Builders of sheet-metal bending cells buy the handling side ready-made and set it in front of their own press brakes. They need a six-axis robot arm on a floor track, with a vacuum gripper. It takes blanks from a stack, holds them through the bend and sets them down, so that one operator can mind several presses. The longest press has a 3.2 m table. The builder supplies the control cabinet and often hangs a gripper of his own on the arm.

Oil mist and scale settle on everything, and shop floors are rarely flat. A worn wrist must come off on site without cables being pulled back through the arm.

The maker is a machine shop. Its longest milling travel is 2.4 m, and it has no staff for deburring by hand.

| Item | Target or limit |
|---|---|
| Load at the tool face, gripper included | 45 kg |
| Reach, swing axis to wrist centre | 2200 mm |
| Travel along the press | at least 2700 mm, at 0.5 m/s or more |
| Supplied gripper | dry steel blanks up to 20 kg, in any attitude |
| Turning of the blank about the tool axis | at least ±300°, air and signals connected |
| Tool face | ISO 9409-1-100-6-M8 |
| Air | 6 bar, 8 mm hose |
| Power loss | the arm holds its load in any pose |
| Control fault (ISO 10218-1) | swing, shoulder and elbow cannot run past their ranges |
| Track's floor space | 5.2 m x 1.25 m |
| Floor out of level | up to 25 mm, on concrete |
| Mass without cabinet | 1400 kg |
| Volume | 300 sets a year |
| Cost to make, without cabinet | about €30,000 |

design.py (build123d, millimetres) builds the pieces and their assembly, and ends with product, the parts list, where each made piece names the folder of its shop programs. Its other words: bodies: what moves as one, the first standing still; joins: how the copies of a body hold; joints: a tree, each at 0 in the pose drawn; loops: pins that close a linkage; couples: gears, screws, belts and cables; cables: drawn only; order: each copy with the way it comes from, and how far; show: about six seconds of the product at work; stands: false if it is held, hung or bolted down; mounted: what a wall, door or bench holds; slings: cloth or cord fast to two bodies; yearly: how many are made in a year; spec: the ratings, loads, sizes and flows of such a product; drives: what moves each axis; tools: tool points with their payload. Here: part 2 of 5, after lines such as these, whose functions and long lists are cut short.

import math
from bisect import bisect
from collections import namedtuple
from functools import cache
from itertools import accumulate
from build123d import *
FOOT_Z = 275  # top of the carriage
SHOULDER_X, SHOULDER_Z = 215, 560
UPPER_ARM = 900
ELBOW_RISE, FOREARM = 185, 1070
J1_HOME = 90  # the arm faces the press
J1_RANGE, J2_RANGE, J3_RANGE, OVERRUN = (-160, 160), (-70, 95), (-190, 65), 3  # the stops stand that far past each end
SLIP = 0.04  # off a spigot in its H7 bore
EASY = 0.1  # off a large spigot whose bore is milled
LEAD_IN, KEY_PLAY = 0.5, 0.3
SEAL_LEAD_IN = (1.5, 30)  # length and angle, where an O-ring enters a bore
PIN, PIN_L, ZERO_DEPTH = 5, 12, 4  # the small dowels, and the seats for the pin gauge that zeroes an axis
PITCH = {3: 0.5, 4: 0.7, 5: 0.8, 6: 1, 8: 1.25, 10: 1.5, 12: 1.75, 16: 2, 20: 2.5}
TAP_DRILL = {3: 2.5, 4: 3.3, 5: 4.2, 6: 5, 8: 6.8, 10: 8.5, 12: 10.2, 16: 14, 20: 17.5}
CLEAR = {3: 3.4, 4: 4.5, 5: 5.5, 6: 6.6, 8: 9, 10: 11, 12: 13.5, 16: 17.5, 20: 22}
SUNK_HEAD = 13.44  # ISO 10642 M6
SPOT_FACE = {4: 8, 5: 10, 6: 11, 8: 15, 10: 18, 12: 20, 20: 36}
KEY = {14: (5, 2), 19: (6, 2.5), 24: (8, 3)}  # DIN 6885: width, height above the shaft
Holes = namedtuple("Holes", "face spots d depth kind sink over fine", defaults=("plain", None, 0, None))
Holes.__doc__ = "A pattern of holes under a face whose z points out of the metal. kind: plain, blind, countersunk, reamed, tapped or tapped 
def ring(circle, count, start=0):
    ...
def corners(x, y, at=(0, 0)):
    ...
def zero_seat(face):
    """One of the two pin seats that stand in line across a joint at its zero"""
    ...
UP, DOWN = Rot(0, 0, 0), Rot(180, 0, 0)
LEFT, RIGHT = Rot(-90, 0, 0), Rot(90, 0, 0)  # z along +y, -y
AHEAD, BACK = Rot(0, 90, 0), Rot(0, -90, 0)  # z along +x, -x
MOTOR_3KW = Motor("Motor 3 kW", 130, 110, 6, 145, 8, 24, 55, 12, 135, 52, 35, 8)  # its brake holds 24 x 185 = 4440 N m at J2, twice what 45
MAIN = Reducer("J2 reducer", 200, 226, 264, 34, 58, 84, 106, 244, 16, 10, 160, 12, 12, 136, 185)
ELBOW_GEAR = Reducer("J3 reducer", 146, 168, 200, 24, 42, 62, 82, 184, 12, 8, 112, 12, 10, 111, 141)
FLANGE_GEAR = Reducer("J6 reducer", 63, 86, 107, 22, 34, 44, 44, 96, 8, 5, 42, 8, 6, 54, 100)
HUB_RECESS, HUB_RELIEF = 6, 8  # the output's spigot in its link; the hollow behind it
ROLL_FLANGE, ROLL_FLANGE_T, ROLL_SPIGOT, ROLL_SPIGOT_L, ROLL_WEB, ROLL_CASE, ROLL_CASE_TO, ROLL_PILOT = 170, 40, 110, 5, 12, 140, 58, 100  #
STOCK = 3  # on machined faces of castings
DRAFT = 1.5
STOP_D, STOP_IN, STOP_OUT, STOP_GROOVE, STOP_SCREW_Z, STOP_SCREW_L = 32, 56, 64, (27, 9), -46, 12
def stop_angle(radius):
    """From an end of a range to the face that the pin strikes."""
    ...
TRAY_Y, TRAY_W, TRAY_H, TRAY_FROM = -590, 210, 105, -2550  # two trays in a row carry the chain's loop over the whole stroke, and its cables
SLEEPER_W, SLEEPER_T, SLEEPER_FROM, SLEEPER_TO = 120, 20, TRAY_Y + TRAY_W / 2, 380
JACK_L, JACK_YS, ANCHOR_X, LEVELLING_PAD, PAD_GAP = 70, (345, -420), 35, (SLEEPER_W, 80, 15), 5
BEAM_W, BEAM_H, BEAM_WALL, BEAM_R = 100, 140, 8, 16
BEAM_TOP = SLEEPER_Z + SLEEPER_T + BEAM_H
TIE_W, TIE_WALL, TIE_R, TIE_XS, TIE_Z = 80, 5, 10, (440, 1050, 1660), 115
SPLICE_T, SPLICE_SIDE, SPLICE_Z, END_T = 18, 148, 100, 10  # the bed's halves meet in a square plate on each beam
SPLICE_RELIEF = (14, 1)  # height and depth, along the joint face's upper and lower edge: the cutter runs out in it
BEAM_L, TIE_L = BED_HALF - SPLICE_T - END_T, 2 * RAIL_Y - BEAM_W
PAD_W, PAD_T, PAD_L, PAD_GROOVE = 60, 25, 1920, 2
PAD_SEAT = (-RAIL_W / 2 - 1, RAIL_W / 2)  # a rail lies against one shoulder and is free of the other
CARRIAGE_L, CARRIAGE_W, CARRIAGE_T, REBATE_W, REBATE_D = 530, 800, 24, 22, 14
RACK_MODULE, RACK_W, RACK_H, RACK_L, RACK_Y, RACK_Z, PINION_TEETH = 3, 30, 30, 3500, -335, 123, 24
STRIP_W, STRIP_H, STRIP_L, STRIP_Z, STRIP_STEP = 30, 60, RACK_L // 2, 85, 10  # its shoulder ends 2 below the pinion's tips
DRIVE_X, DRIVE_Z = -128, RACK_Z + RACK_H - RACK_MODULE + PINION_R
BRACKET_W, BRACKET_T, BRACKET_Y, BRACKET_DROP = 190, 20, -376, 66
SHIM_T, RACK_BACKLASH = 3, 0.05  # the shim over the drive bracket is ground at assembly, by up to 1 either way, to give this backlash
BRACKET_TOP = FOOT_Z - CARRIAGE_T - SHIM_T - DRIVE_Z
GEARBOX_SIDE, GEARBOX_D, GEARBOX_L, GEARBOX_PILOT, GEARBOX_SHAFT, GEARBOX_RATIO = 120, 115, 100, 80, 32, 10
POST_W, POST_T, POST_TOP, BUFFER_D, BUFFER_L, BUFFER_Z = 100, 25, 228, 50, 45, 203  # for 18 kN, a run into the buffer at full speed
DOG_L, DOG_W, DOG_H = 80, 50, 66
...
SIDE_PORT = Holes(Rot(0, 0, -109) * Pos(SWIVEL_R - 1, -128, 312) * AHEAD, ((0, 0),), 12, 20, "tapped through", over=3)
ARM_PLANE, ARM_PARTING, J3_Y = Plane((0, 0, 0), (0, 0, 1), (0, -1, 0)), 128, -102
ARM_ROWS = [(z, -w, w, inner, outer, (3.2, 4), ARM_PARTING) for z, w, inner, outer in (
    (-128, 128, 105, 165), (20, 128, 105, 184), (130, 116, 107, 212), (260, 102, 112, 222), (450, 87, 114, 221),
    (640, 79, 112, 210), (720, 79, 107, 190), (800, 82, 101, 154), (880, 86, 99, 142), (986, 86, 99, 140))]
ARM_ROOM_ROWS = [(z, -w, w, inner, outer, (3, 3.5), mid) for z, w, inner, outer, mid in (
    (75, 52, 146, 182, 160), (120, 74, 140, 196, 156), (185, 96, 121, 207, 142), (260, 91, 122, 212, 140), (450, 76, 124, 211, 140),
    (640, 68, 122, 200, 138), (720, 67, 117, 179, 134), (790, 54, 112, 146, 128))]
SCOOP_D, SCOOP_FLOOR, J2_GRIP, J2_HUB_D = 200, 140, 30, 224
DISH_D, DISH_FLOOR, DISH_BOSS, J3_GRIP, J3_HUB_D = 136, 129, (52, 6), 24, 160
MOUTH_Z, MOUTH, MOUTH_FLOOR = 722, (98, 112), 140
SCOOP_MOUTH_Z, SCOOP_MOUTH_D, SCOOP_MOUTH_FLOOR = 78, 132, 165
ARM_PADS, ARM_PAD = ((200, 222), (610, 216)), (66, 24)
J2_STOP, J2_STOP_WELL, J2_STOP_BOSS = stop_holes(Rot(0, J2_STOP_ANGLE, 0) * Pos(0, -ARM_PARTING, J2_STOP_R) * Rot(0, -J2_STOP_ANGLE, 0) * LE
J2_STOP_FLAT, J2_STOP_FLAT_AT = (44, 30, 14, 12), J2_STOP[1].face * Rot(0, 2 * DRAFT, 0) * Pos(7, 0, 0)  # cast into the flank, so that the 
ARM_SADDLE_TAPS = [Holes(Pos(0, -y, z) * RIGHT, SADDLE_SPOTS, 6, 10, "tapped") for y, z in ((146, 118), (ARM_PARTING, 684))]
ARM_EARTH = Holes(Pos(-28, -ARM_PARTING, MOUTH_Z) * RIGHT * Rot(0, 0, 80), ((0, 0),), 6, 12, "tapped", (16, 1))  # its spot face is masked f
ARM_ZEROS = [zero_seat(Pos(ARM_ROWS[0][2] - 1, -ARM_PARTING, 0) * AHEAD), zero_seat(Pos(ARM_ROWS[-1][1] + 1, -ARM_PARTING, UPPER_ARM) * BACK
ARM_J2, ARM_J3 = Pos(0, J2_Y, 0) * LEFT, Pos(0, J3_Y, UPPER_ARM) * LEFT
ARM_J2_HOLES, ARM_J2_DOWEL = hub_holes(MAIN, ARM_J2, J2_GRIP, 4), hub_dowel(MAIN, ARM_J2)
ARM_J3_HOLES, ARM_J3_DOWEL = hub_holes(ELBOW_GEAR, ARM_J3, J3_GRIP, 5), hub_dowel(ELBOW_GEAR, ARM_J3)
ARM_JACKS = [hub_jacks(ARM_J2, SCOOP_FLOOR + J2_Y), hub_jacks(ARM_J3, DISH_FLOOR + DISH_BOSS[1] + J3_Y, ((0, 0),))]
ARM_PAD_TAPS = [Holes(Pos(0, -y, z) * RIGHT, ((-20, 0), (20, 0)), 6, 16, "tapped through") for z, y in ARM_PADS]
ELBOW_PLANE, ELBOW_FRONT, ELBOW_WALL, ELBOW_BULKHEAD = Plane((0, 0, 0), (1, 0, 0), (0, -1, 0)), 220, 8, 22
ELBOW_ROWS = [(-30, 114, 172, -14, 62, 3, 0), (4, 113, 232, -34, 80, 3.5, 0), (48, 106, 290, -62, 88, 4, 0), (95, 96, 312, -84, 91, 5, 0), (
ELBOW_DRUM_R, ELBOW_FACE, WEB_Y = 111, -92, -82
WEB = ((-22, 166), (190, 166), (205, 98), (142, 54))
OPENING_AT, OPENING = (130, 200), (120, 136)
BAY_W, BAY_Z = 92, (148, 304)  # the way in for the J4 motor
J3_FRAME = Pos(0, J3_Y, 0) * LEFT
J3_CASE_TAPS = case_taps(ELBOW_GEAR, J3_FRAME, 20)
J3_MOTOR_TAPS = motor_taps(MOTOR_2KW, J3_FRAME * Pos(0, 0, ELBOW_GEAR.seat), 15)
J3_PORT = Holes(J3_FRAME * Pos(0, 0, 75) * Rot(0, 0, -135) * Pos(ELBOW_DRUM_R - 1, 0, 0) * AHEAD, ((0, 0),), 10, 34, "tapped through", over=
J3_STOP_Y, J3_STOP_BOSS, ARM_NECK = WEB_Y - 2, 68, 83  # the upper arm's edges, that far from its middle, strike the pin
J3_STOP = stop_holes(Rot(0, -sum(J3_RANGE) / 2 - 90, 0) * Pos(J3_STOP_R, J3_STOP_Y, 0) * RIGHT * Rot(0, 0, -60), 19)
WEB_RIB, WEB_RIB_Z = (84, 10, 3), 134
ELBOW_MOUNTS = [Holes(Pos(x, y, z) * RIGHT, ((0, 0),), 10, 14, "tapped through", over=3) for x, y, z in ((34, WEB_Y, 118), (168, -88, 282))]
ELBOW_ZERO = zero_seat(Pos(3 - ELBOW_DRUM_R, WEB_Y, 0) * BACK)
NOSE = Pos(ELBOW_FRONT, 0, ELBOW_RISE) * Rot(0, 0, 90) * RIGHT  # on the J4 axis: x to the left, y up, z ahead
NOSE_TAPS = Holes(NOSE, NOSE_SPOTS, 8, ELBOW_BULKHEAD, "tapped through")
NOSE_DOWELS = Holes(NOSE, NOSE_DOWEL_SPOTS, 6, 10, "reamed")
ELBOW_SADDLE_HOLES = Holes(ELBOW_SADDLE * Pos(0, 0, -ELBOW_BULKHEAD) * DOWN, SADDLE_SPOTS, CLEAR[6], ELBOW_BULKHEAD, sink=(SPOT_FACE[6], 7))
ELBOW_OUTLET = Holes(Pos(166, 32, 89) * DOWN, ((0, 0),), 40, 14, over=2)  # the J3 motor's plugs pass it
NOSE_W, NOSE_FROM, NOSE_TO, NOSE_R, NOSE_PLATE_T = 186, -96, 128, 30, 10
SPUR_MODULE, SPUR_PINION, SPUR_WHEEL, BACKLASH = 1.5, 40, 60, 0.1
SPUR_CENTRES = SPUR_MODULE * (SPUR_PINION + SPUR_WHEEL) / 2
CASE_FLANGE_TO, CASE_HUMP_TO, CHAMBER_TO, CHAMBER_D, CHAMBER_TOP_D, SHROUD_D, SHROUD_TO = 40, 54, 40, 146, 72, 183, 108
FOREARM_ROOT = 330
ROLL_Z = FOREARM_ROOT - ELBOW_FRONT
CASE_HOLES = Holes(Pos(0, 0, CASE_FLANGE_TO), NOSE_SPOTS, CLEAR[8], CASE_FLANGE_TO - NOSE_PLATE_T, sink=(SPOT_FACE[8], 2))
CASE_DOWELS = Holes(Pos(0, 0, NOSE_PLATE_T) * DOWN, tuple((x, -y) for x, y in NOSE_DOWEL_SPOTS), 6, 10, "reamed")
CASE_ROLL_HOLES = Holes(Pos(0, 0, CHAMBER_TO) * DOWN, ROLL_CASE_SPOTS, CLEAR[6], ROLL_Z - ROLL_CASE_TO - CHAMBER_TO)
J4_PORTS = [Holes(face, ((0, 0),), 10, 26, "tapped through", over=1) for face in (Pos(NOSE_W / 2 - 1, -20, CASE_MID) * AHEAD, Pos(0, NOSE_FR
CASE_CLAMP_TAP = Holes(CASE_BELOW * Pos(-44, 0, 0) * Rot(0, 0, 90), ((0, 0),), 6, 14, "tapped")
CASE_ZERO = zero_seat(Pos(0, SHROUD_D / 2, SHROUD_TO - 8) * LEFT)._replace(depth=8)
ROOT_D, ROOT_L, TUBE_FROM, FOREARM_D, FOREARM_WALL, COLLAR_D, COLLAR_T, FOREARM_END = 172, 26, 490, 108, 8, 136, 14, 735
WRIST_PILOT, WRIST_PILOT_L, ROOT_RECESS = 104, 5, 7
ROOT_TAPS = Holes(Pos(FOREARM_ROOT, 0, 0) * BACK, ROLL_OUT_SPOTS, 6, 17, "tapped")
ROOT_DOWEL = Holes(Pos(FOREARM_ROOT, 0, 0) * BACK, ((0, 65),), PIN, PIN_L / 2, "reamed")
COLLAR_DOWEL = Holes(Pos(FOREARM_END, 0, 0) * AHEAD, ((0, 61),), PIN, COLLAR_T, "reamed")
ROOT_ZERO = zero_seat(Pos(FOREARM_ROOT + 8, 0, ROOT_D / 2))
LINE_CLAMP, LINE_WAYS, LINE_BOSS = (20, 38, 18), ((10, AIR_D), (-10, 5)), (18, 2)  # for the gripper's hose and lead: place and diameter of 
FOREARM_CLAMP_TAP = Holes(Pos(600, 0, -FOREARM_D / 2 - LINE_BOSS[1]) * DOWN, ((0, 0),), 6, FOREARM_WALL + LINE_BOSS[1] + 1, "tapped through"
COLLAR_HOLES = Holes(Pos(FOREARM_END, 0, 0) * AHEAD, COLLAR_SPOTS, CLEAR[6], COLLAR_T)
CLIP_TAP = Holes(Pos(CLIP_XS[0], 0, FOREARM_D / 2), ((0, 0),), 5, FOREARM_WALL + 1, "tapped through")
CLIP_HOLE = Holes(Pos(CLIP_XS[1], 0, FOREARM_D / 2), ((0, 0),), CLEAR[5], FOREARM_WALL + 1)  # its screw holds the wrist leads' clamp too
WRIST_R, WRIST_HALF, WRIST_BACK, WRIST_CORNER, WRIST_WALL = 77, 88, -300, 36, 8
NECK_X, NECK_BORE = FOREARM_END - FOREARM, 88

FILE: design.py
# Tool flange to ISO 9409-1-100-6-M8: its face at z = 0, z out of the robot
FLANGE_D, FLANGE_T, FLANGE_PILOT, FLANGE_PILOT_L, FLANGE_RECESS = 125, 24, 63, 6, 4
FLANGE_TAPS = Holes(UP, ring(100, 6, 30), 8, FLANGE_T, "tapped through")
FLANGE_DOWEL = Holes(UP, ((50, 0),), 8, 10, "reamed")
FLANGE_HOLES = Holes(Pos(0, 0, -FLANGE_PILOT_L), ring(FLANGE_GEAR.out_circle, FLANGE_GEAR.out_count, 22.5), CLEAR[6], FLANGE_T - FLANGE_PILOT_L - FLANGE_RECESS, sink=(SPOT_FACE[6], 6.5))
FLANGE_HUB_DOWEL = Holes(Pos(0, 0, FLANGE_RECESS - FLANGE_T) * DOWN, ((0, 25),), PIN, PIN_L / 2, "reamed")
FLANGE_ZERO = zero_seat(Pos(-FLANGE_D / 2, 0, -FLANGE_T / 2) * BACK)

# ---------------------------------------------------------------- gripper: in the frame of the tool flange
POST_FLANGE_T, POST_D, POST_L, POST_BORE = 12, 82, 56, 54
POST_HOLES = Holes(Pos(0, 0, POST_FLANGE_T), FLANGE_TAPS.spots, CLEAR[8], POST_FLANGE_T)
POST_DOWEL = Holes(DOWN, FLANGE_DOWEL.spots, 8, POST_FLANGE_T, "reamed")
POST_TAPS = Holes(Pos(0, 0, POST_L), ring(68, 4, 45), 6, 14, "tapped")
POST_PINS = Holes(POST_TAPS.face, ring(68, 2), PIN, PIN_L / 2, "reamed")
DECK_PLATE = (230, 130, 8)
PROFILE, SLOT_MOUTH, SLOT_LIP, SLOT_W, SLOT_D, PROFILE_CORE = 30, 8, 2.2, 16, 9, 6.8  # 30 x 30, slot 8
SPAR_L, SPAR_Y, RIB_L, RIB_XS, CUP_Y = 400, 50, 260, (-158, 0, 158), 105  # the cups' edges keep within 230 of the tool axis, clear of the hanging hose
SLOT_NUT = (16, 13, 4)
DECK_PLATE_HOLES = Holes(DOWN, corners(95, SPAR_Y), CLEAR[6], DECK_PLATE[2])
DECK_PLATE_POST_HOLES = Holes(Pos(0, 0, DECK_PLATE[2]), POST_TAPS.spots, CLEAR[6], DECK_PLATE[2])
DECK_PLATE_PINS = Holes(DECK_PLATE_POST_HOLES.face, POST_PINS.spots, PIN, DECK_PLATE[2], "reamed")
# Air and tool lead cross J6 in a through-bore rotary union with slip rings. It stands on the plate, free round the post, and carries no load
UNION_BORE, UNION_ROTOR, UNION_COLLAR, UNION_D, UNION_H, UNION_CIRCLE = 85, 114, (122, 2), 136, 35, 100
UNION_PIN, UNION_PIN_Z, UNION_PIN_R, FORK_PAST = 8, 22, 77, 10  # the stator's pin; the torque arm's fork reaches that far past its middle
UNION_INLET_D, UNION_INLETS = 14, ((23, 69), (-23, 69))  # on the stator, toward the wrist: push-in fitting, keyed socket
UNION_OUTLET, UNION_OUTLETS = (12, 6), ring(UNION_CIRCLE, 1, 180) + ring(UNION_CIRCLE, 1, 150)  # on the rotor: push-in fitting, gland; they locate it in the plate
UNION_TAPS = Holes(UP, ring(UNION_CIRCLE, 2, 30), 6, 14, "tapped")
DECK_PLATE_UNION_HOLES = Holes(DECK_PLATE_POST_HOLES.face, UNION_TAPS.spots, CLEAR[6], DECK_PLATE[2])
DECK_PLATE_OUTLETS = Holes(DECK_PLATE_POST_HOLES.face, UNION_OUTLETS, UNION_OUTLET[0] + 0.5, DECK_PLATE[2])
EJECTOR, EJECTOR_X, SOLENOID = (36, 72, 32), 104, (26, 10, 14)  # it circles outside the union's inlets
EJECTOR_TAPS = Holes(Pos(EJECTOR_X, 0, 0) * DOWN, ((0, 28), (0, -28)), 4, DECK_PLATE[2], "tapped through")
RIB_HOLES = Holes(Pos(0, 0, PROFILE / 2), ((SPAR_Y, 0), (-SPAR_Y, 0)), CLEAR[6], PROFILE)
RIB_STEM_HOLES = Holes(Pos(0, 0, PROFILE / 2), ((CUP_Y, 0), (-CUP_Y, 0)), 10.2, PROFILE)
STEM_D, STEM_ABOVE, STEM_BODY, STEM_NIPPLE, CUP_D, CUP_H = 10, 24, (26, 20), (14, 31), 80, 22  # the nipple is M14 x 1.5
CUP_Z, FITTING_D, FITTING_RIM = 24, 18, (27, 28)  # the cup is vulcanised round the rim of its threaded fitting
# Six cups give 1630 N at -60 kPa. With a safety of 2 this gripper carries a dry blank of 20 kg in any attitude at up to 8 m/s2; heavier or oiled blanks need a larger one.


# ---------------------------------------------------------------- lofted bodies
def section(x, y0, y1, z0, z1, n, mid, slope, side):
    """The outline across X at x: y0 to y1 wide at height mid, z0 to z1 high. n: 2 an ellipse, 3 full, 6 nearly square; (above, below) if they differ. Both halves lean in from mid by slope, the draft."""
    y, half, edges = (y0 + y1) / 2, (y1 - y0) / 2, []
    for high, power in zip((z1 - mid, z0 - mid), n if isinstance(n, tuple) else (n, n)):
        if abs(high) < 1e-6:
            edges.append(Edge.make_line((x, y1, mid), (x, y0, mid)))
            continue
        lean = min(slope * abs(high), 0.6 * half)
        turns = [k * math.pi / 400 for k in range(401)]
        rise = [abs(math.sin(t)) ** (2 / power) if 0 < k < 400 else 0 for k, t in enumerate(turns)]
        fine = [Vector(x, y + (half - lean * r) * math.copysign(abs(math.cos(t)) ** (2 / power), math.cos(t)), mid + high * r) for t, r in zip(turns, rise)]
        run = [0, *accumulate((b - a).length for a, b in zip(fine, fine[1:]))]
        spots = [(bisect(run, s := run[-1] * k / 12) - 1, s) for k in range(1, 12)]
        points = [fine[0], *(fine[i] + (fine[i + 1] - fine[i]) * ((s - run[i]) / (run[i + 1] - run[i])) for i, s in spots), fine[-1]]
        ways = [Vector(0, -lean, way * high).normalized() * (run[-1] / 12) for way in (1, -1)]
        edges.append(Edge.make_spline(points, ways, parameters=list(range(13)), scale=False))
    return Wire([edges[side < 0], Edge.make_line((x, y0, mid), (x, y1, mid))] if side else edges)


def rounded(s, depth, how):
    """Rows that close the end s over depth: a "dome", a barrel about "y" or "z" (which narrows at its tip, for draft), or "flat" with an edge of that radius."""
    x, y0, y1, z0, z1, n, mid = s
    y, out = (y0 + y1) / 2, []
    for f in (0.12, 0.2, 0.3, 0.4, 0.5, 0.6, 0.7, 0.8, 0.87, 0.93, 0.97, 0.99, 1):
        fy, fz = {"dome": (f, f), "y": (1, f), "z": (f, 1 - (1 - f) ** 4 * 1.3), "flat": (1, 1)}[how]
        edge = abs(depth) * (1 - f) * (how == "flat")
        out.append((x + depth * (1 - math.sqrt(1 - f * f)), y + (y0 - y) * fy + edge, y + (y1 - y) * fy - edge, mid + (z0 - mid) * fz + edge, mid + (z1 - mid) * fz - edge, n, mid))
    return out


def even(rows):
    """Rows at even steps, on curves that pass through the given ones and never overshoot them: a loft through uneven sections bulges."""
    flat = [(*r[:5], *(r[5] if isinstance(r[5], tuple) else (r[5], r[5])), r[6]) for r in rows]
    steps = [math.hypot(b[0] - a[0], max(abs(v - u) for u, v in zip(a[1:5], b[1:5]))) for a, b in zip(flat, flat[1:])]
    rates = [[(v - u) / h for u, v in zip(a, b)] for a, b, h in zip(flat, flat[1:], steps)]
    slopes = [rates[0], *([2 * p * q / (p + q) if p * q > 0 else 0 for p, q in zip(a, b)] for a, b in zip(rates, rates[1:])), rates[-1]]
    out, count = [], min(max(round(sum(steps) / 15), 20), 40)
    for i in range(count):
        s, k = i * sum(steps) / (count - 1), 0
        while k < len(steps) - 1 and s > steps[k]:
            s, k = s - steps[k], k + 1
        t, h = s / steps[k], steps[k]
        r = [(1 + 2 * t) * (1 - t) ** 2 * a + t * (1 - t) ** 2 * h * p + t * t * (3 - 2 * t) * b + t * t * (t - 1) * h * q for a, b, p, q in zip(flat[k], flat[k + 1], slopes[k], slopes[k + 1])]
        out.append((*r[:5], (r[5], r[6]), r[7]))
    return out


def laid(rows, wall, start, end, past):
    rows = [(*r[:5], r[5] if len(r) > 5 else 2.5, r[6] if len(r) > 6 else (r[3] + r[4]) / 2) for r in rows]
    if wall:
        slope = lambda k, i: (rows[min(k + 1, len(rows) - 1)][i] - rows[max(k - 1, 0)][i]) / (rows[min(k + 1, len(rows) - 1)][0] - rows[max(k - 1, 0)][0])
        rows = [(r[0], *(r[i] + wall * math.hypot(1, slope(k, i)) * (1 if i % 2 else -1) for i in range(1, 5)), *r[5:]) for k, r in enumerate(rows)]
    for way, how in ((1, start), (-1, end)):
        first, rest = (rows[0], rows[1:]) if way > 0 else (rows[-1], rows[-2::-1])
        first = (first[0] + way * (wall if how else -past * bool(wall)), *first[1:])
        rows = ((rounded(first, way * max(how[0] - wall, 1), how[1]) if how else [first]) + rest)[::way]
    return even(rows)


def body(rows, wall=0.0, start=None, end=None, side=0, past=1.0, draft=1.5, at=Plane.XY):
    """A smooth solid along X through rows (x, y0, y1, z0, z1, n, mid); n and mid may be left off; mid = z0 (a flat bottom) is for solid bodies with square or dome ends only.
    start, end: (depth, "dome", "y", "z" or "flat") closes that end inside the first or last x, round or with an edge radius, and the next row lies further in than depth; None cuts it square and leaves it open.
    With wall: the room inside, which runs past an open end. side: 1 or -1 gives only what lies above or below mid; a room then reaches 1 past it, so that a half shell is the one less the other. at: where X, Y and Z lie."""
    rows = [(*r[:6], r[6] - side * bool(wall)) for r in laid(rows, wall, start, end, past)]
    near = [(rows[max(k - 1, 0)], rows[min(k + 1, len(rows) - 1)]) for k in range(len(rows))]
    steep = [min(math.hypot(1, max(abs(b[1] - a[1]), abs(b[2] - a[2])) / (b[0] - a[0])), 4) for a, b in near]
    return Solid.make_loft([at * section(*r, math.tan(math.radians(draft)) * s, side) for r, s in zip(rows, steep)])


# ---------------------------------------------------------------- features that many pieces share
FROM_BASE = (Align.CENTER, Align.CENTER, Align.MIN)
CUT = Mode.SUBTRACT


def rod(d, z0, z1, frame=UP, mode=Mode.ADD, spots=((0, 0),)):
    """A cylinder along the frame's z."""
    with Locations(*[frame * Pos(x, y, min(z0, z1)) for x, y in spots]):
        Cylinder(d / 2, abs(z1 - z0), align=FROM_BASE, mode=mode)


def cone(d0, z0, d1, z1, frame=UP, mode=Mode.ADD, spots=((0, 0),)):
    (z0, d0), (z1, d1) = sorted(((z0, d0), (z1, d1)))
    with Locations(*[frame * Pos(x, y, z0) for x, y in spots]):
        Cone(d0 / 2, d1 / 2, z1 - z0, align=FROM_BASE, mode=mode)


def boss(d, z0, z1, frame=UP, mode=Mode.ADD, spots=((0, 0),), draft=DRAFT):
    """A cast cylinder that narrows from z0 to z1."""
    cone(d, z0, d - 2 * abs(z1 - z0) * math.tan(math.radians(draft)), z1, frame, mode, spots)


def block(x, y, z, frame=UP, mode=Mode.ADD):
    """A box between (from, to) on each axis; a single size is centred."""
    x, y, z = (sorted(v) if isinstance(v, tuple) else (-v / 2, v / 2) for v in (x, y, z))
    with Locations(frame * Pos(x[0], y[0], z[0])):
        Box(x[1] - x[0], y[1] - y[0], z[1] - z[0], align=(Align.MIN,) * 3, mode=mode)


def slab(w, h, r, z0, z1, frame=UP, mode=Mode.ADD, draft=0):
    """A rounded rectangle from z0 to z1, narrowing that way by the draft."""
    inset = abs(z1 - z0) * math.tan(math.radians(draft))
    with BuildSketch(Plane(frame * Pos(0, 0, z0))) as first:
        RectangleRounded(w, h, r)
    if not draft:
        return extrude(first.sketch, amount=z1 - z0, mode=mode)
    with BuildSketch(Plane(frame * Pos(0, 0, z1))) as last:
        RectangleRounded(w - 2 * inset, h - 2 * inset, r - inset)
    return loft([first.sketch, last.sketch], ruled=True, mode=mode)


def turned(outline, frame=UP, mode=Mode.ADD):
    """Revolves an outline of (diameter, z) about the frame's z."""
    with BuildSketch(Plane(frame * RIGHT)) as half:
        with BuildLine():
            Polyline(*[(d / 2, z) for d, z in outline], close=True)
        make_face()
    revolve(half.sketch, Axis(frame), mode=mode)


def bore(d, mouth, floor, frame=UP):
    """A machined bore with a lead-in at its mouth."""
    way = math.copysign(1, floor - mouth)
    turned([(0, mouth), (d + 2 * LEAD_IN, mouth), (d, mouth + way * LEAD_IN), (d, floor), (0, floor)], frame, CUT)


def drill_depth(holes):
    """A blind thread is drilled three pitches deeper."""
    return holes.depth + (3 * PITCH[holes.d] if holes.kind == "tapped" else 0)


def drilled(*patterns):
    for holes in patterns:
        rod(holes.d, holes.over, -holes.depth, holes.face, CUT, holes.spots)
        if holes.kind == "tapped":
            rod(TAP_DRILL[holes.d], -holes.depth, -drill_depth(holes), holes.face, CUT, holes.spots)
        if holes.kind == "blind":
            cone(holes.d, -holes.depth, 0, -holes.depth - 0.3 * holes.d, holes.face, CUT, holes.spots)
        if holes.kind == "countersunk":
            cone(SUNK_HEAD + 2 * holes.over, holes.over, holes.d, (holes.d - SUNK_HEAD) / 2, holes.face, CUT, holes.spots)
        if holes.sink:
            rod(holes.sink[0], holes.over, -holes.sink[1], holes.face, CUT, holes.spots)


def key(shaft, z0, z1, frame=UP):
    block(KEY[shaft][0] - SLIP, (0, shaft / 2 + KEY[shaft][1]), (z0, z1), frame)


def keyed_bore(shaft, z0, z1, frame=UP):
    rod(shaft, z0, z1, frame, CUT)
    block(KEY[shaft][0], (0, shaft / 2 + KEY[shaft][1] + KEY_PLAY), (z0, z1), frame, CUT)


def fold(edge, width, leg):
    """A square bend and its leg: the edge's x runs along the bend's outer corner, the sheet lies toward +y under z = 0, and the leg hangs down."""
    outer = SHEET_R + SHEET_T
    with BuildSketch(Plane(edge * Pos(width[0], 0, 0) * Rot(0, 0, 90) * RIGHT)) as side:
        with BuildLine():
            RadiusArc((outer, 0), (0, -outer), -outer)
            Polyline((0, -outer), (0, -leg), (SHEET_T, -leg), (SHEET_T, -outer))
            RadiusArc((SHEET_T, -outer), (outer, -SHEET_T), SHEET_R)
            Line((outer, -SHEET_T), (outer, 0))
        make_face()
    extrude(side.sketch, amount=width[1] - width[0], dir=Plane(edge).x_dir)


def gear_teeth(module, teeth, z0, z1, backlash=BACKLASH):
    """A spur wheel with 20 degree involute teeth, one of them on +x."""
    pitch, angle = module * teeth / 2, math.radians(20)
    base, tip, root = pitch * math.cos(angle), pitch + module, pitch - 1.25 * module
    involute = lambda r: math.tan(a := math.acos(min(base / r, 1))) - a
    half = lambda r: (math.pi * module / 2 - backlash) / (2 * pitch) + involute(pitch) - involute(r)
    radii = [root + (tip - root) * k / 5 for k in range(6)]
    at = lambda r, a: (r * math.cos(a), r * math.sin(a))
    with BuildSketch(Plane.XY.offset(z0)) as wheel:
        with BuildLine():
            for k in range(teeth):
                mid, step = math.tau * k / teeth, math.tau / teeth
                Spline(*[at(r, mid - half(r)) for r in radii])
                ThreePointArc(at(tip, mid - half(tip)), at(tip, mid), at(tip, mid + half(tip)))
                Spline(*[at(r, mid + half(r)) for r in radii[::-1]])
                ThreePointArc(at(root, mid + half(root)), at(root, mid + step / 2), at(root, mid + step - half(root)))
        make_face()
    extrude(wheel.sketch, amount=z1 - z0, dir=(0, 0, 1))


def hexagon(across, z0, z1, frame=UP, mode=Mode.ADD):
    with BuildSketch(Plane(frame * Pos(0, 0, z0))) as flats:
        RegularPolygon(across / 2, 6, major_radius=False)
    extrude(flats.sketch, amount=z1 - z0, mode=mode)


# ---------------------------------------------------------------- track
def box_tube(w, h, wall, r, length):
    """Along z, from 0."""
    with BuildPart() as tube:
        with BuildSketch():
            RectangleRounded(w, h, r)
            RectangleRounded(w - 2 * wall, h - 2 * wall, r - wall, mode=CUT)
        extrude(amount=length)
    return tube.part


@cache
def make_beam():
    return box_tube(BEAM_W, BEAM_H, BEAM_WALL, BEAM_R, BEAM_L)


@cache
def make_tie():
    return box_tube(TIE_W, TIE_W, TIE_WALL, TIE_R, TIE_L)


@cache
def make_sleeper():
    with BuildPart() as sleeper:
        slab(SLEEPER_W, SLEEPER_TO - SLEEPER_FROM, 10, 0, SLEEPER_T, Pos(0, (SLEEPER_FROM + SLEEPER_TO) / 2, 0))
        drilled(SLEEPER_ANCHORS, SLEEPER_JACKS, SLEEPER_TAPS, SLEEPER_EARTH)
    return sleeper.part


@cache
def make_levelling_pad():
    with BuildPart() as pad:
        slab(*LEVELLING_PAD[:2], 10, 0, LEVELLING_PAD[2])
        drilled(LEVELLING_PAD_HOLES)
    return pad.part


@cache
def make_splice_plate():
    with BuildPart() as plate:
        height, depth = SPLICE_RELIEF
        slab(SPLICE_SIDE, SPLICE_SIDE, 10, 0, SPLICE_T)
        for turn in (0, 180):
            block(SPLICE_SIDE, (0, height), (0, depth), Rot(0, 0, turn) * Pos(0, -SPLICE_SIDE / 2, 0), CUT)
        drilled(SPLICE_HOLES, SPLICE_DOWELS)
    return plate.part


@cache
def make_end_plate():
    with BuildPart() as plate:
        foot = BEAM_TOP - BEAM_H
        slab(CARRIAGE_W, FOOT_Z - foot, 5, 0, END_T, Pos(0, (FOOT_Z + foot) / 2, 0))
        drilled(END_TAPS)
    return plate.part


@cache
def make_rail_pad():
    with BuildPart() as pad:
        block((0, PAD_L), PAD_W, (0, PAD_T))
        block((0, PAD_L), PAD_SEAT, (PAD_T - PAD_GROOVE, PAD_T), mode=CUT)
        drilled(PAD_TAPS, PAD_ZERO)
    return pad.part


@cache
def make_rack_strip():
    with BuildPart() as strip:
        block((0, STRIP_L), (-STRIP_W, 0), (0, STRIP_H))
        block((0, STRIP_L), (-STRIP_W, STRIP_STEP - STRIP_W), (RACK_Z - STRIP_Z, STRIP_H), mode=CUT)
        drilled(STRIP_TAPS)
    return strip.part


@cache
def make_buffer_post():
    with BuildPart() as post:
        foot = TIE_Z - TIE_W / 2 + TIE_R
        slab(POST_W, POST_TOP - foot, 8, 0, POST_T, Pos(0, (POST_TOP + foot) / 2, 0))
        drilled(POST_TAP)
    return post.part

@cache
def make_carriage():
    with BuildPart() as carriage:
        slab(CARRIAGE_L, CARRIAGE_W, 5, -CARRIAGE_T, 0)
        block(CARRIAGE_L, (-CARRIAGE_W / 2, REBATE_W - CARRIAGE_W / 2), (-REBATE_D, 0), mode=CUT)
        drilled(CARRIAGE_BLOCK_HOLES, CARRIAGE_DRIVE_HOLES, CARRIAGE_DOG_HOLES, CARRIAGE_HOOD_TAPS, CARRIAGE_FOOT_TAPS, CARRIAGE_DOWELS, *CARRIAGE_END_TAPS, CARRIAGE_ZERO, MANIFOLD_TAPS, BRUSH_TAP)
    return carriage.part


@cache
def make_drive_bracket():
    with BuildPart() as bracket:
        block(BRACKET_W, (-BRACKET_DROP, BRACKET_TOP), (0, BRACKET_T))
        bore(GEARBOX_PILOT, 0, BRACKET_T)
        drilled(BRACKET_HOLES, BRACKET_TAPS)
    return bracket.part


@cache
def make_drive_shim():
    with BuildPart() as shim:
        slab(BRACKET_W, BRACKET_T, 2, 0, SHIM_T)
        rod(CLEAR[8], 0, SHIM_T, mode=CUT, spots=BRACKET_TAPS.spots)
    return shim.part


@cache
def make_stop_dog():
    with BuildPart() as dog:
        block(DOG_L, DOG_W, (-DOG_H, 0))
        drilled(DOG_TAPS)
    return dog.part


def arch(outer, top, band, hem):
    """The outline of a cover over the bed, open below."""
    inner = outer - band
    return [(-outer, hem), (-outer, top), (outer, top), (outer, hem), (inner, hem), (inner, top - band), (-inner, top - band), (-inner, hem)]


@cache
def make_bellows_frame():
    with BuildPart() as frame:
        with BuildSketch():
            Polygon(*arch(CARRIAGE_W / 2, FOOT_Z, FRAME_BAND, BELLOWS_HEM)[::-1], align=None)
        extrude(amount=FRAME_T)
        drilled(FRAME_HOLES)
    return frame.part


@cache
def make_hood():
    with BuildPart() as hood:
        bend, leg = SHEET_R + SHEET_T, HOOD_TOP - HOOD_HEM
        block((HOOD_FROM + bend, HOOD_TO - bend), (HOOD_FRONT + bend, HOOD_BACK), (HOOD_TOP - SHEET_T, HOOD_TOP))
        fold(Pos(0, HOOD_FRONT, HOOD_TOP), (HOOD_FROM + bend + 1, HOOD_TO - bend - 1), leg)
        fold(Pos(HOOD_TO, 0, HOOD_TOP) * Rot(0, 0, 90), (HOOD_FRONT + bend + 1, HOOD_SIDE_TO), leg)
        fold(Pos(HOOD_FROM, 0, HOOD_TOP) * Rot(0, 0, -90), (-HOOD_SIDE_TO, -HOOD_FRONT - bend - 1), leg)
        slab(WINDOW_W, 2 * (HOOD_TOP - WINDOW_SILL), WINDOW_R, -WINDOW_BACK, -HOOD_FRONT + 1, Pos(DRIVE_X, 0, HOOD_TOP) * RIGHT, CUT)
        drilled(HOOD_HOLES, HOOD_TOP_HOLE, HOOD_ARM_HOLES)
    return hood.part


@cache
def make_chain_arm():
    with BuildPart() as arm:
        bend, front, tip = SHEET_R + SHEET_T, TRAY_Y - CHAIN_ARM_W / 2, HOOD_FROM - CHAIN_ARM_L
        block((tip, HOOD_FROM - bend), (front + bend, front + CHAIN_ARM_W), (CHAIN_ARM_TOP - SHEET_T, CHAIN_ARM_TOP))
        fold(Pos(0, front, CHAIN_ARM_TOP), (tip, HOOD_FROM - bend - 1), CHAIN_ARM_LIP)
        fold(Pos(HOOD_FROM, 0, CHAIN_ARM_TOP) * Rot(0, 0, 90), (front + bend + 1, front + CHAIN_ARM_W), CHAIN_ARM_LEG)
        drilled(CHAIN_ARM_HOLES, CHAIN_BRACKET_HOLES)
    return arm.part


@cache
def make_chain_tray():
    """From its left end along x."""
    with BuildPart() as tray:
        block((0, TRAY_L), TRAY_W - 2 * (SHEET_R + SHEET_T), (0, SHEET_T))
        for turn in (0, 180):
            fold(Pos(TRAY_L / 2, 0, 0) * Rot(0, 0, turn) * Pos(0, TRAY_W / 2, 0) * DOWN, (-TRAY_L / 2, TRAY_L / 2), TRAY_H)
        drilled(TRAY_HOLES, *TRAY_LID_HOLES, *TRAY_TAPS)
    return tray.part


@cache
def make_tray_lid():
    with BuildPart() as lid:
        block(LID_L, LID_W - 2 * (SHEET_R + SHEET_T), (TRAY_H - SHEET_T, TRAY_H))
        for turn in (0, 180):
            fold(Rot(0, 0, turn) * Pos(0, -LID_W / 2, TRAY_H), (-LID_L / 2, LID_L / 2), LID_LIP)
        drilled(*LID_TAPS)
    return lid.part


@cache
def make_guide_wall():
    """About the middle of the trough's floor; its foot points outward."""
    with BuildPart() as wall:
        face = Pos(0, TROUGH_W / 2, 0)
        block(WALL_L, (0, SHEET_T), (SHEET_R + SHEET_T, WALL_H), face)
        fold(face * RIGHT, (-WALL_L / 2, WALL_L / 2), WALL_FOOT)
        for x, _ in WALL_SLOTS:
            block(SHELF_TAB + 2 * SHELF_PLAY, (0, SHEET_T), (LINK_H - SHEET_T, LINK_H + SHELF_PLAY), face * Pos(x, 0, 0), CUT)
        drilled(WALL_HOLES)
    return wall.part


@cache
def make_glide_shelf():
    """Level with the top of the chain's lower run, and flat under both side bands; the cables leave under it."""
    with BuildPart() as shelf:
        start = SHELF_FROM - WALL_XS[-1]
        with BuildSketch():
            with Locations((start, 0)):
                Rectangle(TROUGH_TO - SHELF_FROM, TROUGH_W - 2 * SHELF_PLAY, align=(Align.MIN, Align.CENTER))
            with Locations(*[spot for spot in WALL_SLOTS if spot[0] > start]):
                Rectangle(SHELF_TAB, TROUGH_W + 2 * SHEET_T + 2)
        extrude(amount=SHEET_T)
    return shelf.part


# ---------------------------------------------------------------- the arm's castings: each is a skin less its rooms, then machined
# Most inside corners are drawn sharp, where a patternmaker puts a fillet of R3
def end_draft(plane, x, side):
    """Takes an end face off to a ridge on the parting, the plane's x axis."""
    with BuildSketch(plane) as wedge:
        Polygon(*[(x + side * u, v) for u, v in ((2, 0), (0, 100), (20, 100), (20, -100), (0, -100))][::-side], align=None)
    extrude(wedge.sketch, amount=400, both=True, mode=CUT)


def hub_seat(gear, frame, face_d):
    """The face and the H7 recess that take a reducer's output."""
    rod(face_d, HUB_RECESS, HUB_RECESS + 2 * STOCK, frame, CUT)
    bore(gear.output, HUB_RECESS, 0, frame)


def grease_room(gear, frame, start):
    """The cored room for a cycloidal reducer and its motor's pilot."""
    pilot, room = gear.barrel - 2 * STOCK, gear.barrel - 12
    steps = [(gear.flange - 4, start), (gear.flange - 6, gear.flange_to - STOCK)] if start < gear.flange_from else []
    turned([(0, start), *steps, (pilot, max(start, gear.flange_to - STOCK) if steps else start), (room, gear.pilot_to + 2), (room - 2, gear.length), (room - 14, gear.length + 6),
            (MOTOR_3KW.pilot - 6, gear.length + 6), (MOTOR_3KW.pilot - 8, gear.seat + 2 * STOCK), (0, gear.seat + 2 * STOCK)], frame)


def reducer_seat(gear, frame):
    """The H7 bores for a cycloidal reducer's case and its motor, each with a lead-in for its O-ring."""
    rod(gear.barrel, gear.flange_to, gear.pilot_to + 2, frame, CUT)
    boss(gear.barrel, gear.flange_to + SEAL_LEAD_IN[0], gear.flange_to, frame, CUT, draft=-SEAL_LEAD_IN[1])
    rod(MOTOR_3KW.pilot, gear.length, gear.seat, frame, CUT)
    boss(MOTOR_3KW.pilot, gear.seat - SEAL_LEAD_IN[0], gear.seat, frame, CUT, draft=-SEAL_LEAD_IN[1])


def motor_face(gear, frame):
    """The face of a motor's pad that stands free."""
    rod(MOTOR_PAD_D + 4, gear.seat, gear.seat + 8, frame, CUT)


def in_well(gap, r, z0, z1):
    """Clears the well in which the J1 motor stands, up to a gap from the shoulder's two walls."""
    side = 2 * (MOTOR_WELL + WELL_SHIFT - gap)
    slab(side, side, r, z0, z1, Pos(-WELL_SHIFT, WELL_SHIFT, 0), CUT)


def stop_post():
    """On the connector box, with a flank for each end of J1."""
    (inner, outer, top), at = J1_POST, Rot(0, 0, J1_HOME + LUG_ANGLE + 180)
    spread = math.tan(math.radians(180 - J1_RANGE[1] - stop_angle(J1_STOP_R)))
    with BuildSketch(Plane(at * Pos(0, 0, top))) as plan:
        Polygon(*[(r, s * r * spread) for r, s in ((inner, -1), (outer, -1), (outer, 1), (inner, 1))], align=None)
        fillet(plan.vertices(), 4)
    extrude(plan.sketch, amount=top - BOX_H + 2, dir=(0, 0, -1), taper=-DRAFT)


@cache
def base_skin():
    with BuildPart() as skin:
        slab(FOOT_SIDE, FOOT_SIDE, FOOT_R, -STOCK, FOOT_T, draft=DRAFT)
        boss(BASE_D + 6, 0, BASE_H + STOCK, draft=1.1)
        slab(BOX_W + 6, 150, 12, -STOCK, BOX_H, Pos(0, BOX_Y - 6 + 75, 0), draft=1.1)
        fillet([e for e in skin.edges().filter_by(lambda e: abs(e.bounding_box().min.Z - FOOT_T) + e.bounding_box().size.Z < 0.01).filter_by(GeomType.CIRCLE) if e.radius > 200], 6)
        stop_post()
    return skin.part


@cache
def base_trough():
    """The ring-shaped room in which the harness lies, and the window behind the connector plate."""
    with BuildPart() as room:
        outer, top = BASE_D - 2 * BASE_WALL, BASE_H + STOCK
        turned([(PEDESTAL_D + 28, BASE_FLOOR), (outer - 16, BASE_FLOOR), (outer, BASE_FLOOR + 8), (outer, top + 1), (0, top + 1), (0, J1_Z - HUB_RELIEF), (relief(MAIN) - 4, J1_Z - HUB_RELIEF), (relief(MAIN), J1_Z + STOCK), (MAIN.output - 8, J1_Z + STOCK),
                (MAIN.output - 6, J1_Z + HUB_RECESS + STOCK), (PEDESTAL_D, J1_Z + HUB_RECESS + STOCK), (PEDESTAL_D + 12, BASE_FLOOR + 8)])
        slab(*BOX_WINDOW, 12, 10, -112, BOX_FACE)
        boss(19, -4, 0, BASE_EARTH.face, CUT, draft=5)
        for tab in GUIDE_TABS:
            block((TAB_R, BASE_D / 2), TAB_W + 6, (GUIDE_TOP - TAB_DROP - 4, GUIDE_TOP), GUIDE_AT * tab, CUT)
    return room.part


@cache
def base_cellar():
    """The room under the pedestal, from which the J1 output screws are driven."""
    with BuildPart() as room:
        inner, roof = PEDESTAL_D - 2 * BASE_WALL, J1_Z - PEDESTAL_TOP - 2
        turned([(0, -STOCK - 1), (inner + 12, -STOCK - 1), (inner, roof - 6), (inner - 12, roof), (0, roof)])
        slab(2 * DRAIN_R, DRAIN_RIB, 8, roof + 1, DRAIN_Z - 11, Pos(2 * DRAIN_R - 14, 0, 0), CUT, draft=DRAFT)
    return room.part


@cache
def make_base():
    with BuildPart() as base:
        add(base_skin())
        add([base_trough(), base_cellar()], mode=CUT)
        block(600, 600, (-2 * STOCK, 0), mode=CUT)
        block(600, 600, (BASE_H, BASE_H + 2 * STOCK), mode=CUT)
        block(600, (BOX_Y - 20, BOX_Y), (0, BASE_H), mode=CUT)
        hub_seat(MAIN, J1_FRAME, PEDESTAL_D + 20)
        drilled(FOOT_HOLES, FOOT_DOWELS, CLAMP_TAPS, BASE_EARTH, BOX_TAPS, BASE_HUB_HOLES, BASE_HUB_DOWEL, BASE_JACKS, *BASE_GUIDE_HOLES, *J1_DRAIN, BASE_ZERO)
    return base.part


def swivel_plan(z, radius, tail):
    """Round in front, with two flats that run out to a wider arc at the back."""
    at = lambda r, a: (r * math.cos(math.radians(a)), r * math.sin(math.radians(a)))
    corner = 180 - TAIL_ANGLE
    touch = corner - math.degrees(math.acos(radius / tail))
    with BuildSketch(Plane.XY.offset(z)) as plan:
        with BuildLine():
            ThreePointArc(at(radius, -touch), (radius, 0), at(radius, touch))
            Line(at(radius, touch), at(tail, corner))
            ThreePointArc(at(tail, corner), (-tail, 0), at(tail, -corner))
            Line(at(tail, -corner), at(radius, -touch))
        make_face()
    return plan.sketch


def shoulder_side(y, inset):
    """The shoulder seen along J2: a drum on a pedestal that sweeps back to the deck."""
    r, foot = DRUM_R - inset, DECK_Z - 6
    at = lambda a: (SHOULDER_X + r * math.cos(math.radians(a)), SHOULDER_Z + r * math.sin(math.radians(a)))
    with BuildSketch(Plane.XZ.offset(-y)) as side:
        with BuildLine():
            drum = ThreePointArc(at(-38), at(70), at(170))
            TangentArc(at(170), (SHOULDER_HEEL + inset, foot), tangent=drum % 1)
            Line((SHOULDER_HEEL + inset, foot), (SHOULDER_TOE - 12 - inset / 2, foot))
            TangentArc(at(-38), (SHOULDER_TOE - 12 - inset / 2, foot), tangent=-(drum % 0))
        make_face()
    return side.sketch


@cache
def swivel_disc():
    with BuildPart() as disc:
        loft([swivel_plan(SKIRT_Z - STOCK, SWIVEL_R - 4, TAIL_FOOT_R), swivel_plan(DECK_Z - DECK_BAND, SWIVEL_R - 0.6, TAIL_R - 0.6), swivel_plan(DECK_Z, SWIVEL_R, TAIL_R)], ruled=True)
        slab(LUG_W, LUG_W, 14, DECK_Z, LUG_Z, Rot(0, 0, LUG_ANGLE) * Pos(LUG_R - LUG_W / 2, 0, 0), draft=1.1)
        slab(*HATCH_PAD, HATCH_PAD_R, DECK_Z - 1, HATCH_TOP + 2, Pos(HATCH_X, 0, 0), draft=PAD_DRAFT)
        boss(EYE_PAD_D, DECK_Z - 1, HATCH_TOP + 2, spots=EYE_SPOTS, draft=PAD_DRAFT)
    return disc.part


@cache
def swivel_shoulder():
    with BuildPart() as shoulder:
        loft([shoulder_side(y, inset) for y, inset in SHOULDER_SECTIONS])
        for limit, s, (head, foot) in zip(J2_RANGE, (-1, 1), J2_LUG_TAILS):
            at = Pos(SHOULDER_X, J2_LUG_YS[0], SHOULDER_Z) * Rot(0, limit + J2_STOP_ANGLE + s * stop_angle(J2_STOP_R), 0)
            with BuildSketch(Plane(at * RIGHT)) as lug:
                Polygon(*[(s * x, z) for x, z in ((0, DRUM_R - 30), (foot, DRUM_R - 50), (head, J2_LUG_R), (0, J2_LUG_R))][::s], align=None)
                fillet(lug.vertices(), 4)
            extrude(amount=J2_LUG_YS[1] - J2_LUG_YS[0], dir=(0, 1, 0))
        in_well(0, 16, DECK_Z - 10, SHOULDER_Z + DRUM_R)
        with BuildSketch(Plane.XZ.offset(76)) as pocket:
            Polygon(*SHOULDER_POCKET, align=None)
            fillet(pocket.vertices(), 8)
        extrude(amount=110, dir=(0, 1, 0), mode=CUT)
        cone(2 * DRUM_R - 4, DRUM_FACE - J2_Y + 14, 2 * DRUM_R - 5, DRUM_FACE - J2_Y - STOCK, J2_FRAME)
        boss(MOTOR_PAD_D, MAIN.seat - 12, MAIN.seat + STOCK, J2_FRAME, draft=5)
        boss(MOTOR_PAD_D, DECK_Z - 1, J1_Z + MAIN.seat + STOCK, draft=5)
    return shoulder.part


@cache
def swivel_room():
    """The cable room under the deck, with its hatch and its window, and the room for the J1 reducer."""
    with BuildPart() as room:
        low, wall = SKIRT_Z - STOCK - 1, SWIVEL_WALL
        loft([swivel_plan(low, SWIVEL_R - 4 - wall, TAIL_FOOT_R - wall), swivel_plan(DECK_Z - DECK_T, SWIVEL_R - 1 - wall, TAIL_R - 1 - wall)], ruled=True)
        boss(BOSS_D, DECK_Z, J1_Z + MAIN.flange_to - STOCK, mode=CUT)
        boss(EYE_PAD_D, DECK_Z, DECK_Z - 42, mode=CUT, spots=EYE_SPOTS, draft=5)
        block((CARRIER_R, SWIVEL_R), CLAMP_FOOT[1] + 4, (CARRIER_Z, DECK_Z), CARRIER_AT, CUT)
        slab(*HATCH, 14, DECK_Z - DECK_T - 2, HATCH_TOP + 4, Pos(HATCH_X, 0, 0))
        slab(NOTCH_X[1] - NOTCH_X[0], 100, 8, NOTCH_Z, DECK_Z + 4, Pos(sum(NOTCH_X) / 2, NOTCH_Y - 50, 0))
        grease_room(MAIN, J1_FRAME, MAIN.flange_to - STOCK - 1)
    return room.part


@cache
def shoulder_room():
    with BuildPart() as room:
        grease_room(MAIN, J2_FRAME, DRUM_FACE - J2_Y - STOCK - 1)
    return room.part


@cache
def make_swivel():
    with BuildPart() as swivel:
        add([swivel_disc(), swivel_shoulder()])
        add([swivel_room(), shoulder_room()], mode=CUT)
        rod(2 * TAIL_R, SKIRT_Z - 2 * STOCK, SKIRT_Z, mode=CUT)
        rod(BOSS_D + 8, MAIN.flange_to - 2 * STOCK, MAIN.flange_to, J1_FRAME, CUT)
        rod(2 * DRUM_R + 8, DRUM_FACE - J2_Y - 2 * STOCK, DRUM_FACE - J2_Y, J2_FRAME, CUT)
        rod(MAIN.flange + 2, 0, MAIN.flange_to, J2_FRAME, CUT)
        for frame in (J1_FRAME, J2_FRAME):
            reducer_seat(MAIN, frame)
        in_well(J1_SEAT_GAP, J1_SEAT_R, J1_Z + MAIN.seat, J1_Z + MAIN.seat + 2 * STOCK)
        motor_face(MAIN, J2_FRAME)
        block(HATCH_PAD[0] + 4, HATCH_PAD[1] + 4, (HATCH_TOP, HATCH_TOP + 4), Pos(HATCH_X, 0, 0), CUT)
        rod(EYE_PAD_D + 2, HATCH_TOP, HATCH_TOP + 4, mode=CUT, spots=EYE_SPOTS)
        drilled(J1_CASE_TAPS, J2_CASE_TAPS, J1_MOTOR_TAPS, J2_MOTOR_TAPS, HATCH_TAPS, EYE_TAPS, J1_PORT, J2_PORT, SIDE_PORT, *SWIVEL_CARRIER_HOLES, *J1_STOP, *SWIVEL_ZEROS)
    return swivel.part


@cache
def arm_skin():
    with BuildPart() as skin:
        add(body(ARM_ROWS, start=(ARM_ROWS[0][2], "z"), end=(ARM_ROWS[-1][2], "z"), at=ARM_PLANE))
        boss(J2_HUB_D + 6, -ARM_PARTING - J2_Y, HUB_RECESS + STOCK, ARM_J2, draft=5)
        boss(J3_HUB_D + 6, -ARM_PARTING - J3_Y, HUB_RECESS + STOCK, ARM_J3, draft=5)
        for gear, frame in ((MAIN, ARM_J2), (ELBOW_GEAR, ARM_J3)):
            boss(gear.output - 6, HUB_RECESS + STOCK + 1, STOCK, frame, CUT, draft=5)
            boss(relief(gear), STOCK + 1, -HUB_RELIEF, frame, CUT, draft=10)
        cone(J2_STOP_WELL[0], 0, J2_STOP_WELL[1], ARM_PARTING + J2_Y + 2, J2_STOP[0].face, CUT)
        slab(*J2_STOP_FLAT, 0, J2_STOP_FLAT_AT, CUT, draft=30)
        for z, y in ARM_PADS:
            slab(ARM_PAD[0], ARM_PAD[1], 11, y - 9, y, Pos(0, 0, z) * RIGHT, draft=8)
        turned([(0, SCOOP_FLOOR), (SCOOP_D - 12, SCOOP_FLOOR), (SCOOP_D, SCOOP_FLOOR + 6), (SCOOP_D + 16, SCOOP_FLOOR + 80), (0, SCOOP_FLOOR + 80)], RIGHT, CUT)
        cone(DISH_D, DISH_FLOOR, DISH_D + 12, DISH_FLOOR + 30, Pos(0, 0, UPPER_ARM) * RIGHT, CUT)
        boss(DISH_BOSS[0], DISH_FLOOR - 1, DISH_FLOOR + DISH_BOSS[1], Pos(0, 0, UPPER_ARM) * RIGHT, draft=20)
    return skin.part


@cache
def arm_room():
    """The inside of the beam, open to the scoop at J2 and by a mouth under J3."""
    with BuildPart() as room:
        add(body(ARM_ROOM_ROWS, at=ARM_PLANE))
        boss(SCOOP_MOUTH_D + 6, SCOOP_MOUTH_FLOOR + 60, SCOOP_MOUTH_FLOOR, Pos(0, 0, SCOOP_MOUTH_Z) * RIGHT, draft=3)
        slab(MOUTH[0] + 6, MOUTH[1] + 6, MOUTH[0] / 2 - 2, MOUTH_FLOOR + 80, MOUTH_FLOOR, Pos(0, 0, MOUTH_Z) * RIGHT, draft=3)
        for holes in ARM_SADDLE_TAPS:
            slab(80, SADDLE_W + 10, 8, -16, 0, holes.face, CUT, draft=5)
        boss(28, -16, 0, ARM_EARTH.face, CUT, draft=5)
        rod(J2_STOP_BOSS, 10, -STOP_IN - 30, J2_STOP[0].face, CUT)
    return room.part

@cache
def make_upper_arm():
    with BuildPart() as arm:
        add(arm_skin())
        add(arm_room(), mode=CUT)
        hub_seat(MAIN, ARM_J2, J2_HUB_D + 10)
        hub_seat(ELBOW_GEAR, ARM_J3, J3_HUB_D + 10)
        drilled(ARM_J2_HOLES, ARM_J2_DOWEL, ARM_J3_HOLES, ARM_J3_DOWEL, *ARM_JACKS, *ARM_PAD_TAPS, *ARM_SADDLE_TAPS, ARM_EARTH, *J2_STOP, *ARM_ZEROS)
    return arm.part


def web_side(y, inset):
    """The web that carries the J4 housing on the J3 drum."""
    r = ELBOW_DRUM_R - 3 - inset
    at = lambda a: (r * math.cos(math.radians(a)), r * math.sin(math.radians(a)))
    (ax, az), (bx, bz), (cx, cz), (dx, dz) = WEB
    with BuildSketch(Plane.XZ.offset(-y)) as side:
        with BuildLine():
            Polyline(at(-20), at(155), (ax + inset, az - inset), (bx - inset, bz - inset), (cx - inset, cz + inset))
            ThreePointArc((cx - inset, cz + inset), (dx - inset, dz + inset), at(-20))
        make_face()
    return side.sketch


@cache
def elbow_skin():
    with BuildPart() as skin:
        add(body(ELBOW_ROWS, start=(10, "flat"), at=ELBOW_PLANE))
        end_draft(Plane.XY, ELBOW_FRONT + STOCK, 1)
        loft([web_side(0, 0), web_side(WEB_Y + 8, 2), web_side(WEB_Y, 8)], ruled=True)
        boss(2 * ELBOW_DRUM_R, -J3_Y, ELBOW_FACE - J3_Y - STOCK, J3_FRAME)
        boss(MOTOR_PAD_D, -J3_Y, ELBOW_GEAR.seat + STOCK, J3_FRAME, draft=5)
        slab(*WEB_RIB[:2], 4.5, -WEB_Y - 1, WEB_RIB[2] - WEB_Y, Pos(4, 0, WEB_RIB_Z) * RIGHT, draft=15)
        boss(J3_STOP_BOSS + 4, J3_STOP_Y, 0, J3_STOP[0].face)
    return skin.part


@cache
def elbow_room():
    """The J4 motor's bay, open to the side and to the front."""
    with BuildPart() as room:
        inside = ELBOW_ROWS[:-1] + [(ELBOW_FRONT - ELBOW_BULKHEAD, *ELBOW_ROWS[-1][1:])]
        add(body(inside, ELBOW_WALL, start=(10, "flat"), past=0, at=ELBOW_PLANE))
        with BuildSketch(Plane.XZ.offset(12)) as hollow:
            Polygon((24, 136), (24, 100), (112, 36), (134, 66), (180, 102), (180, 136), align=None)
            Circle(ELBOW_DRUM_R - 4, mode=CUT)
        extrude(amount=-WEB_Y - 22)
        rod(J3_STOP_BOSS, J3_STOP_Y, 0, J3_STOP[0].face, CUT)
        slab(OPENING[0] + 4, OPENING[1] + 4, 44, 100, 50, Pos(OPENING_AT[0], 0, OPENING_AT[1]) * RIGHT, draft=3)
        slab(BAY_W, BAY_Z[1] - BAY_Z[0], 10, -ELBOW_BULKHEAD - 4, 2 * STOCK, NOSE * Pos(0, sum(BAY_Z) / 2 - ELBOW_RISE, 0))
    return room.part


@cache
def elbow_drum_room():
    with BuildPart() as room:
        grease_room(ELBOW_GEAR, J3_FRAME, ELBOW_FACE - J3_Y - STOCK - 1)
    return room.part


@cache
def make_elbow_housing():
    with BuildPart() as elbow:
        add(elbow_skin())
        add([elbow_room(), elbow_drum_room()], mode=CUT)
        block(300, 400, (0, 3 * STOCK), NOSE, CUT)
        rod(2 * ELBOW_DRUM_R + 4, ELBOW_FACE - J3_Y - 2 * STOCK, ELBOW_FACE - J3_Y, J3_FRAME, CUT)
        rod(ELBOW_GEAR.flange + 2, 0, ELBOW_GEAR.flange_to, J3_FRAME, CUT)
        reducer_seat(ELBOW_GEAR, J3_FRAME)
        motor_face(ELBOW_GEAR, J3_FRAME)
        drilled(J3_CASE_TAPS, J3_MOTOR_TAPS, J3_PORT, NOSE_TAPS, NOSE_DOWELS, ELBOW_SADDLE_HOLES, ELBOW_OUTLET, *J3_STOP, *ELBOW_MOUNTS, ELBOW_ZERO)
    return elbow.part


NOSE_MID = Pos(0, (NOSE_FROM + NOSE_TO) / 2, 0)
PINION_AT = ((0, SPUR_CENTRES),)


@cache
def gear_case_skin():
    with BuildPart() as skin:
        back, floor = NOSE_PLATE_T - STOCK, ROLL_Z - ROLL_CASE_TO
        slab(NOSE_W, NOSE_TO - NOSE_FROM, NOSE_R, back, CASE_FLANGE_TO, NOSE_MID, draft=DRAFT)
        boss(SHROUD_D, CASE_FLANGE_TO - 1, SHROUD_TO + STOCK, draft=1.1)
        boss(CHAMBER_TOP_D + 20, CASE_FLANGE_TO - 1, CASE_HUMP_TO, spots=PINION_AT, draft=10)
        boss(ROLL_FLANGE - 4, SHROUD_TO + STOCK, floor + STOCK, mode=CUT, draft=2)
    return skin.part


@cache
def gear_case_room():
    with BuildPart() as room:
        back = NOSE_PLATE_T - STOCK - 1
        boss(CHAMBER_D - 6, back, CHAMBER_TO - STOCK, draft=2)
        boss(CHAMBER_TOP_D - 6, back, CHAMBER_TO - STOCK, spots=PINION_AT, draft=2)
        boss(ROLL_PILOT - 6, back, ROLL_Z - ROLL_CASE_TO + STOCK, draft=1)
    return room.part


@cache
def make_gear_case():
    with BuildPart() as case:
        floor = ROLL_Z - ROLL_CASE_TO
        add(gear_case_skin())
        add(gear_case_room(), mode=CUT)
        block(300, 300, (0, NOSE_PLATE_T), mode=CUT)
        block(300, 300, (SHROUD_TO, SHROUD_TO + 2 * STOCK), mode=CUT)
        rod(ROLL_FLANGE + 2, floor, SHROUD_TO, mode=CUT)
        rod(CHAMBER_D, NOSE_PLATE_T, CHAMBER_TO, mode=CUT)
        rod(CHAMBER_TOP_D, NOSE_PLATE_T, CHAMBER_TO, mode=CUT, spots=PINION_AT)
        bore(ROLL_PILOT, floor, CHAMBER_TO)
        drilled(CASE_HOLES, CASE_DOWELS, CASE_ROLL_HOLES, *J4_PORTS, CASE_CLAMP_TAP, CASE_ZERO)
    return case.part


def forearm_flank(wall):
    """The cone of the forearm, running out into its tube."""
    root, tube = ROOT_D / 2 - wall, FOREARM_D / 2 - wall
    return Spline((FOREARM_ROOT + ROOT_L, root), ((FOREARM_ROOT + ROOT_L + TUBE_FROM) / 2, tube + 0.36 * (root - tube)), (TUBE_FROM, tube), tangents=((1, -0.3), (1, 0)))


@cache
def forearm_skin():
    with BuildPart() as skin:
        root, end, back = FOREARM_ROOT - STOCK, FOREARM_END + WRIST_PILOT_L + STOCK, FOREARM_END - COLLAR_T - STOCK
        with BuildSketch():
            with BuildLine():
                flank = forearm_flank(0)
                Polyline(flank @ 1, (back - 3, FOREARM_D / 2), (back - 1, FOREARM_D / 2 + 2), (back, COLLAR_D / 2), (FOREARM_END + STOCK, COLLAR_D / 2), (end, WRIST_PILOT / 2 + STOCK),
                         (end + 2, 0), (root - 5, 0), (root - 5, ROOT_D / 2), flank @ 0)
            make_face()
        revolve(axis=Axis.X)
        end_draft(Plane.XZ, root, -1)
        boss(LINE_BOSS[0] + 2, -LINE_BOSS[1] - 3, 0, FOREARM_CLAMP_TAP.face, draft=10)
    return skin.part


@cache
def forearm_room():
    with BuildPart() as room:
        root, end, mouth, inner = FOREARM_ROOT - 50, FOREARM_END + 50, ROLL_SPIGOT / 2 - STOCK, FOREARM_D / 2 - FOREARM_WALL
        with BuildSketch():
            with BuildLine():
                Polyline((TUBE_FROM, inner), (FOREARM_END - 40, inner), (FOREARM_END - 20, NECK_BORE / 2), (end, NECK_BORE / 2), (end + 2, 0), (root - 2, 0), (root, mouth),
                         (FOREARM_ROOT + ROOT_L - 4, mouth), (FOREARM_ROOT + ROOT_L + 14, ROOT_D / 2 - 15), ((FOREARM_ROOT + ROOT_L + TUBE_FROM) / 2, inner + 11), (TUBE_FROM - 30, inner + 3), close=True)
            make_face()
        revolve(axis=Axis.X)
    return room.part


@cache
def make_forearm():
    with BuildPart() as forearm:
        back, tip = FOREARM_END - COLLAR_T, FOREARM_END + WRIST_PILOT_L
        add(forearm_skin())
        add(forearm_room(), mode=CUT)
        rod(2 * ROOT_D, FOREARM_ROOT - 10, FOREARM_ROOT, AHEAD, CUT)
        bore(ROLL_SPIGOT, FOREARM_ROOT, FOREARM_ROOT + ROOT_RECESS, AHEAD)
        turned([(0, tip), (WRIST_PILOT - EASY - 2 * LEAD_IN, tip), (WRIST_PILOT - EASY, tip - LEAD_IN), (WRIST_PILOT - EASY, FOREARM_END), (ROOT_D, FOREARM_END), (ROOT_D, tip + 10), (0, tip + 10)], AHEAD, CUT)
        turned([(FOREARM_D + 2, back), (ROOT_D, back), (ROOT_D, back - 8), (FOREARM_D + 2, back - 8)], AHEAD, CUT)
        drilled(ROOT_TAPS, ROOT_DOWEL, ROOT_ZERO, COLLAR_HOLES, COLLAR_DOWEL, CLIP_TAP, CLIP_HOLE, FOREARM_CLAMP_TAP)
    return forearm.part


def wrist_side(frame, inset):
    """The wrist seen along J5: round in front, square with round corners behind."""
    r, back, corner = WRIST_R - inset, WRIST_BACK + inset, max(WRIST_CORNER - inset / 2, 4)
    with BuildSketch(Plane(frame)) as side:
        with BuildLine():
            ThreePointArc((0, -r), (r, 0), (0, r))
            FilletPolyline((0, r), (back, r), (back, -r), (0, -r), radius=corner)
        make_face()
    return side.sketch
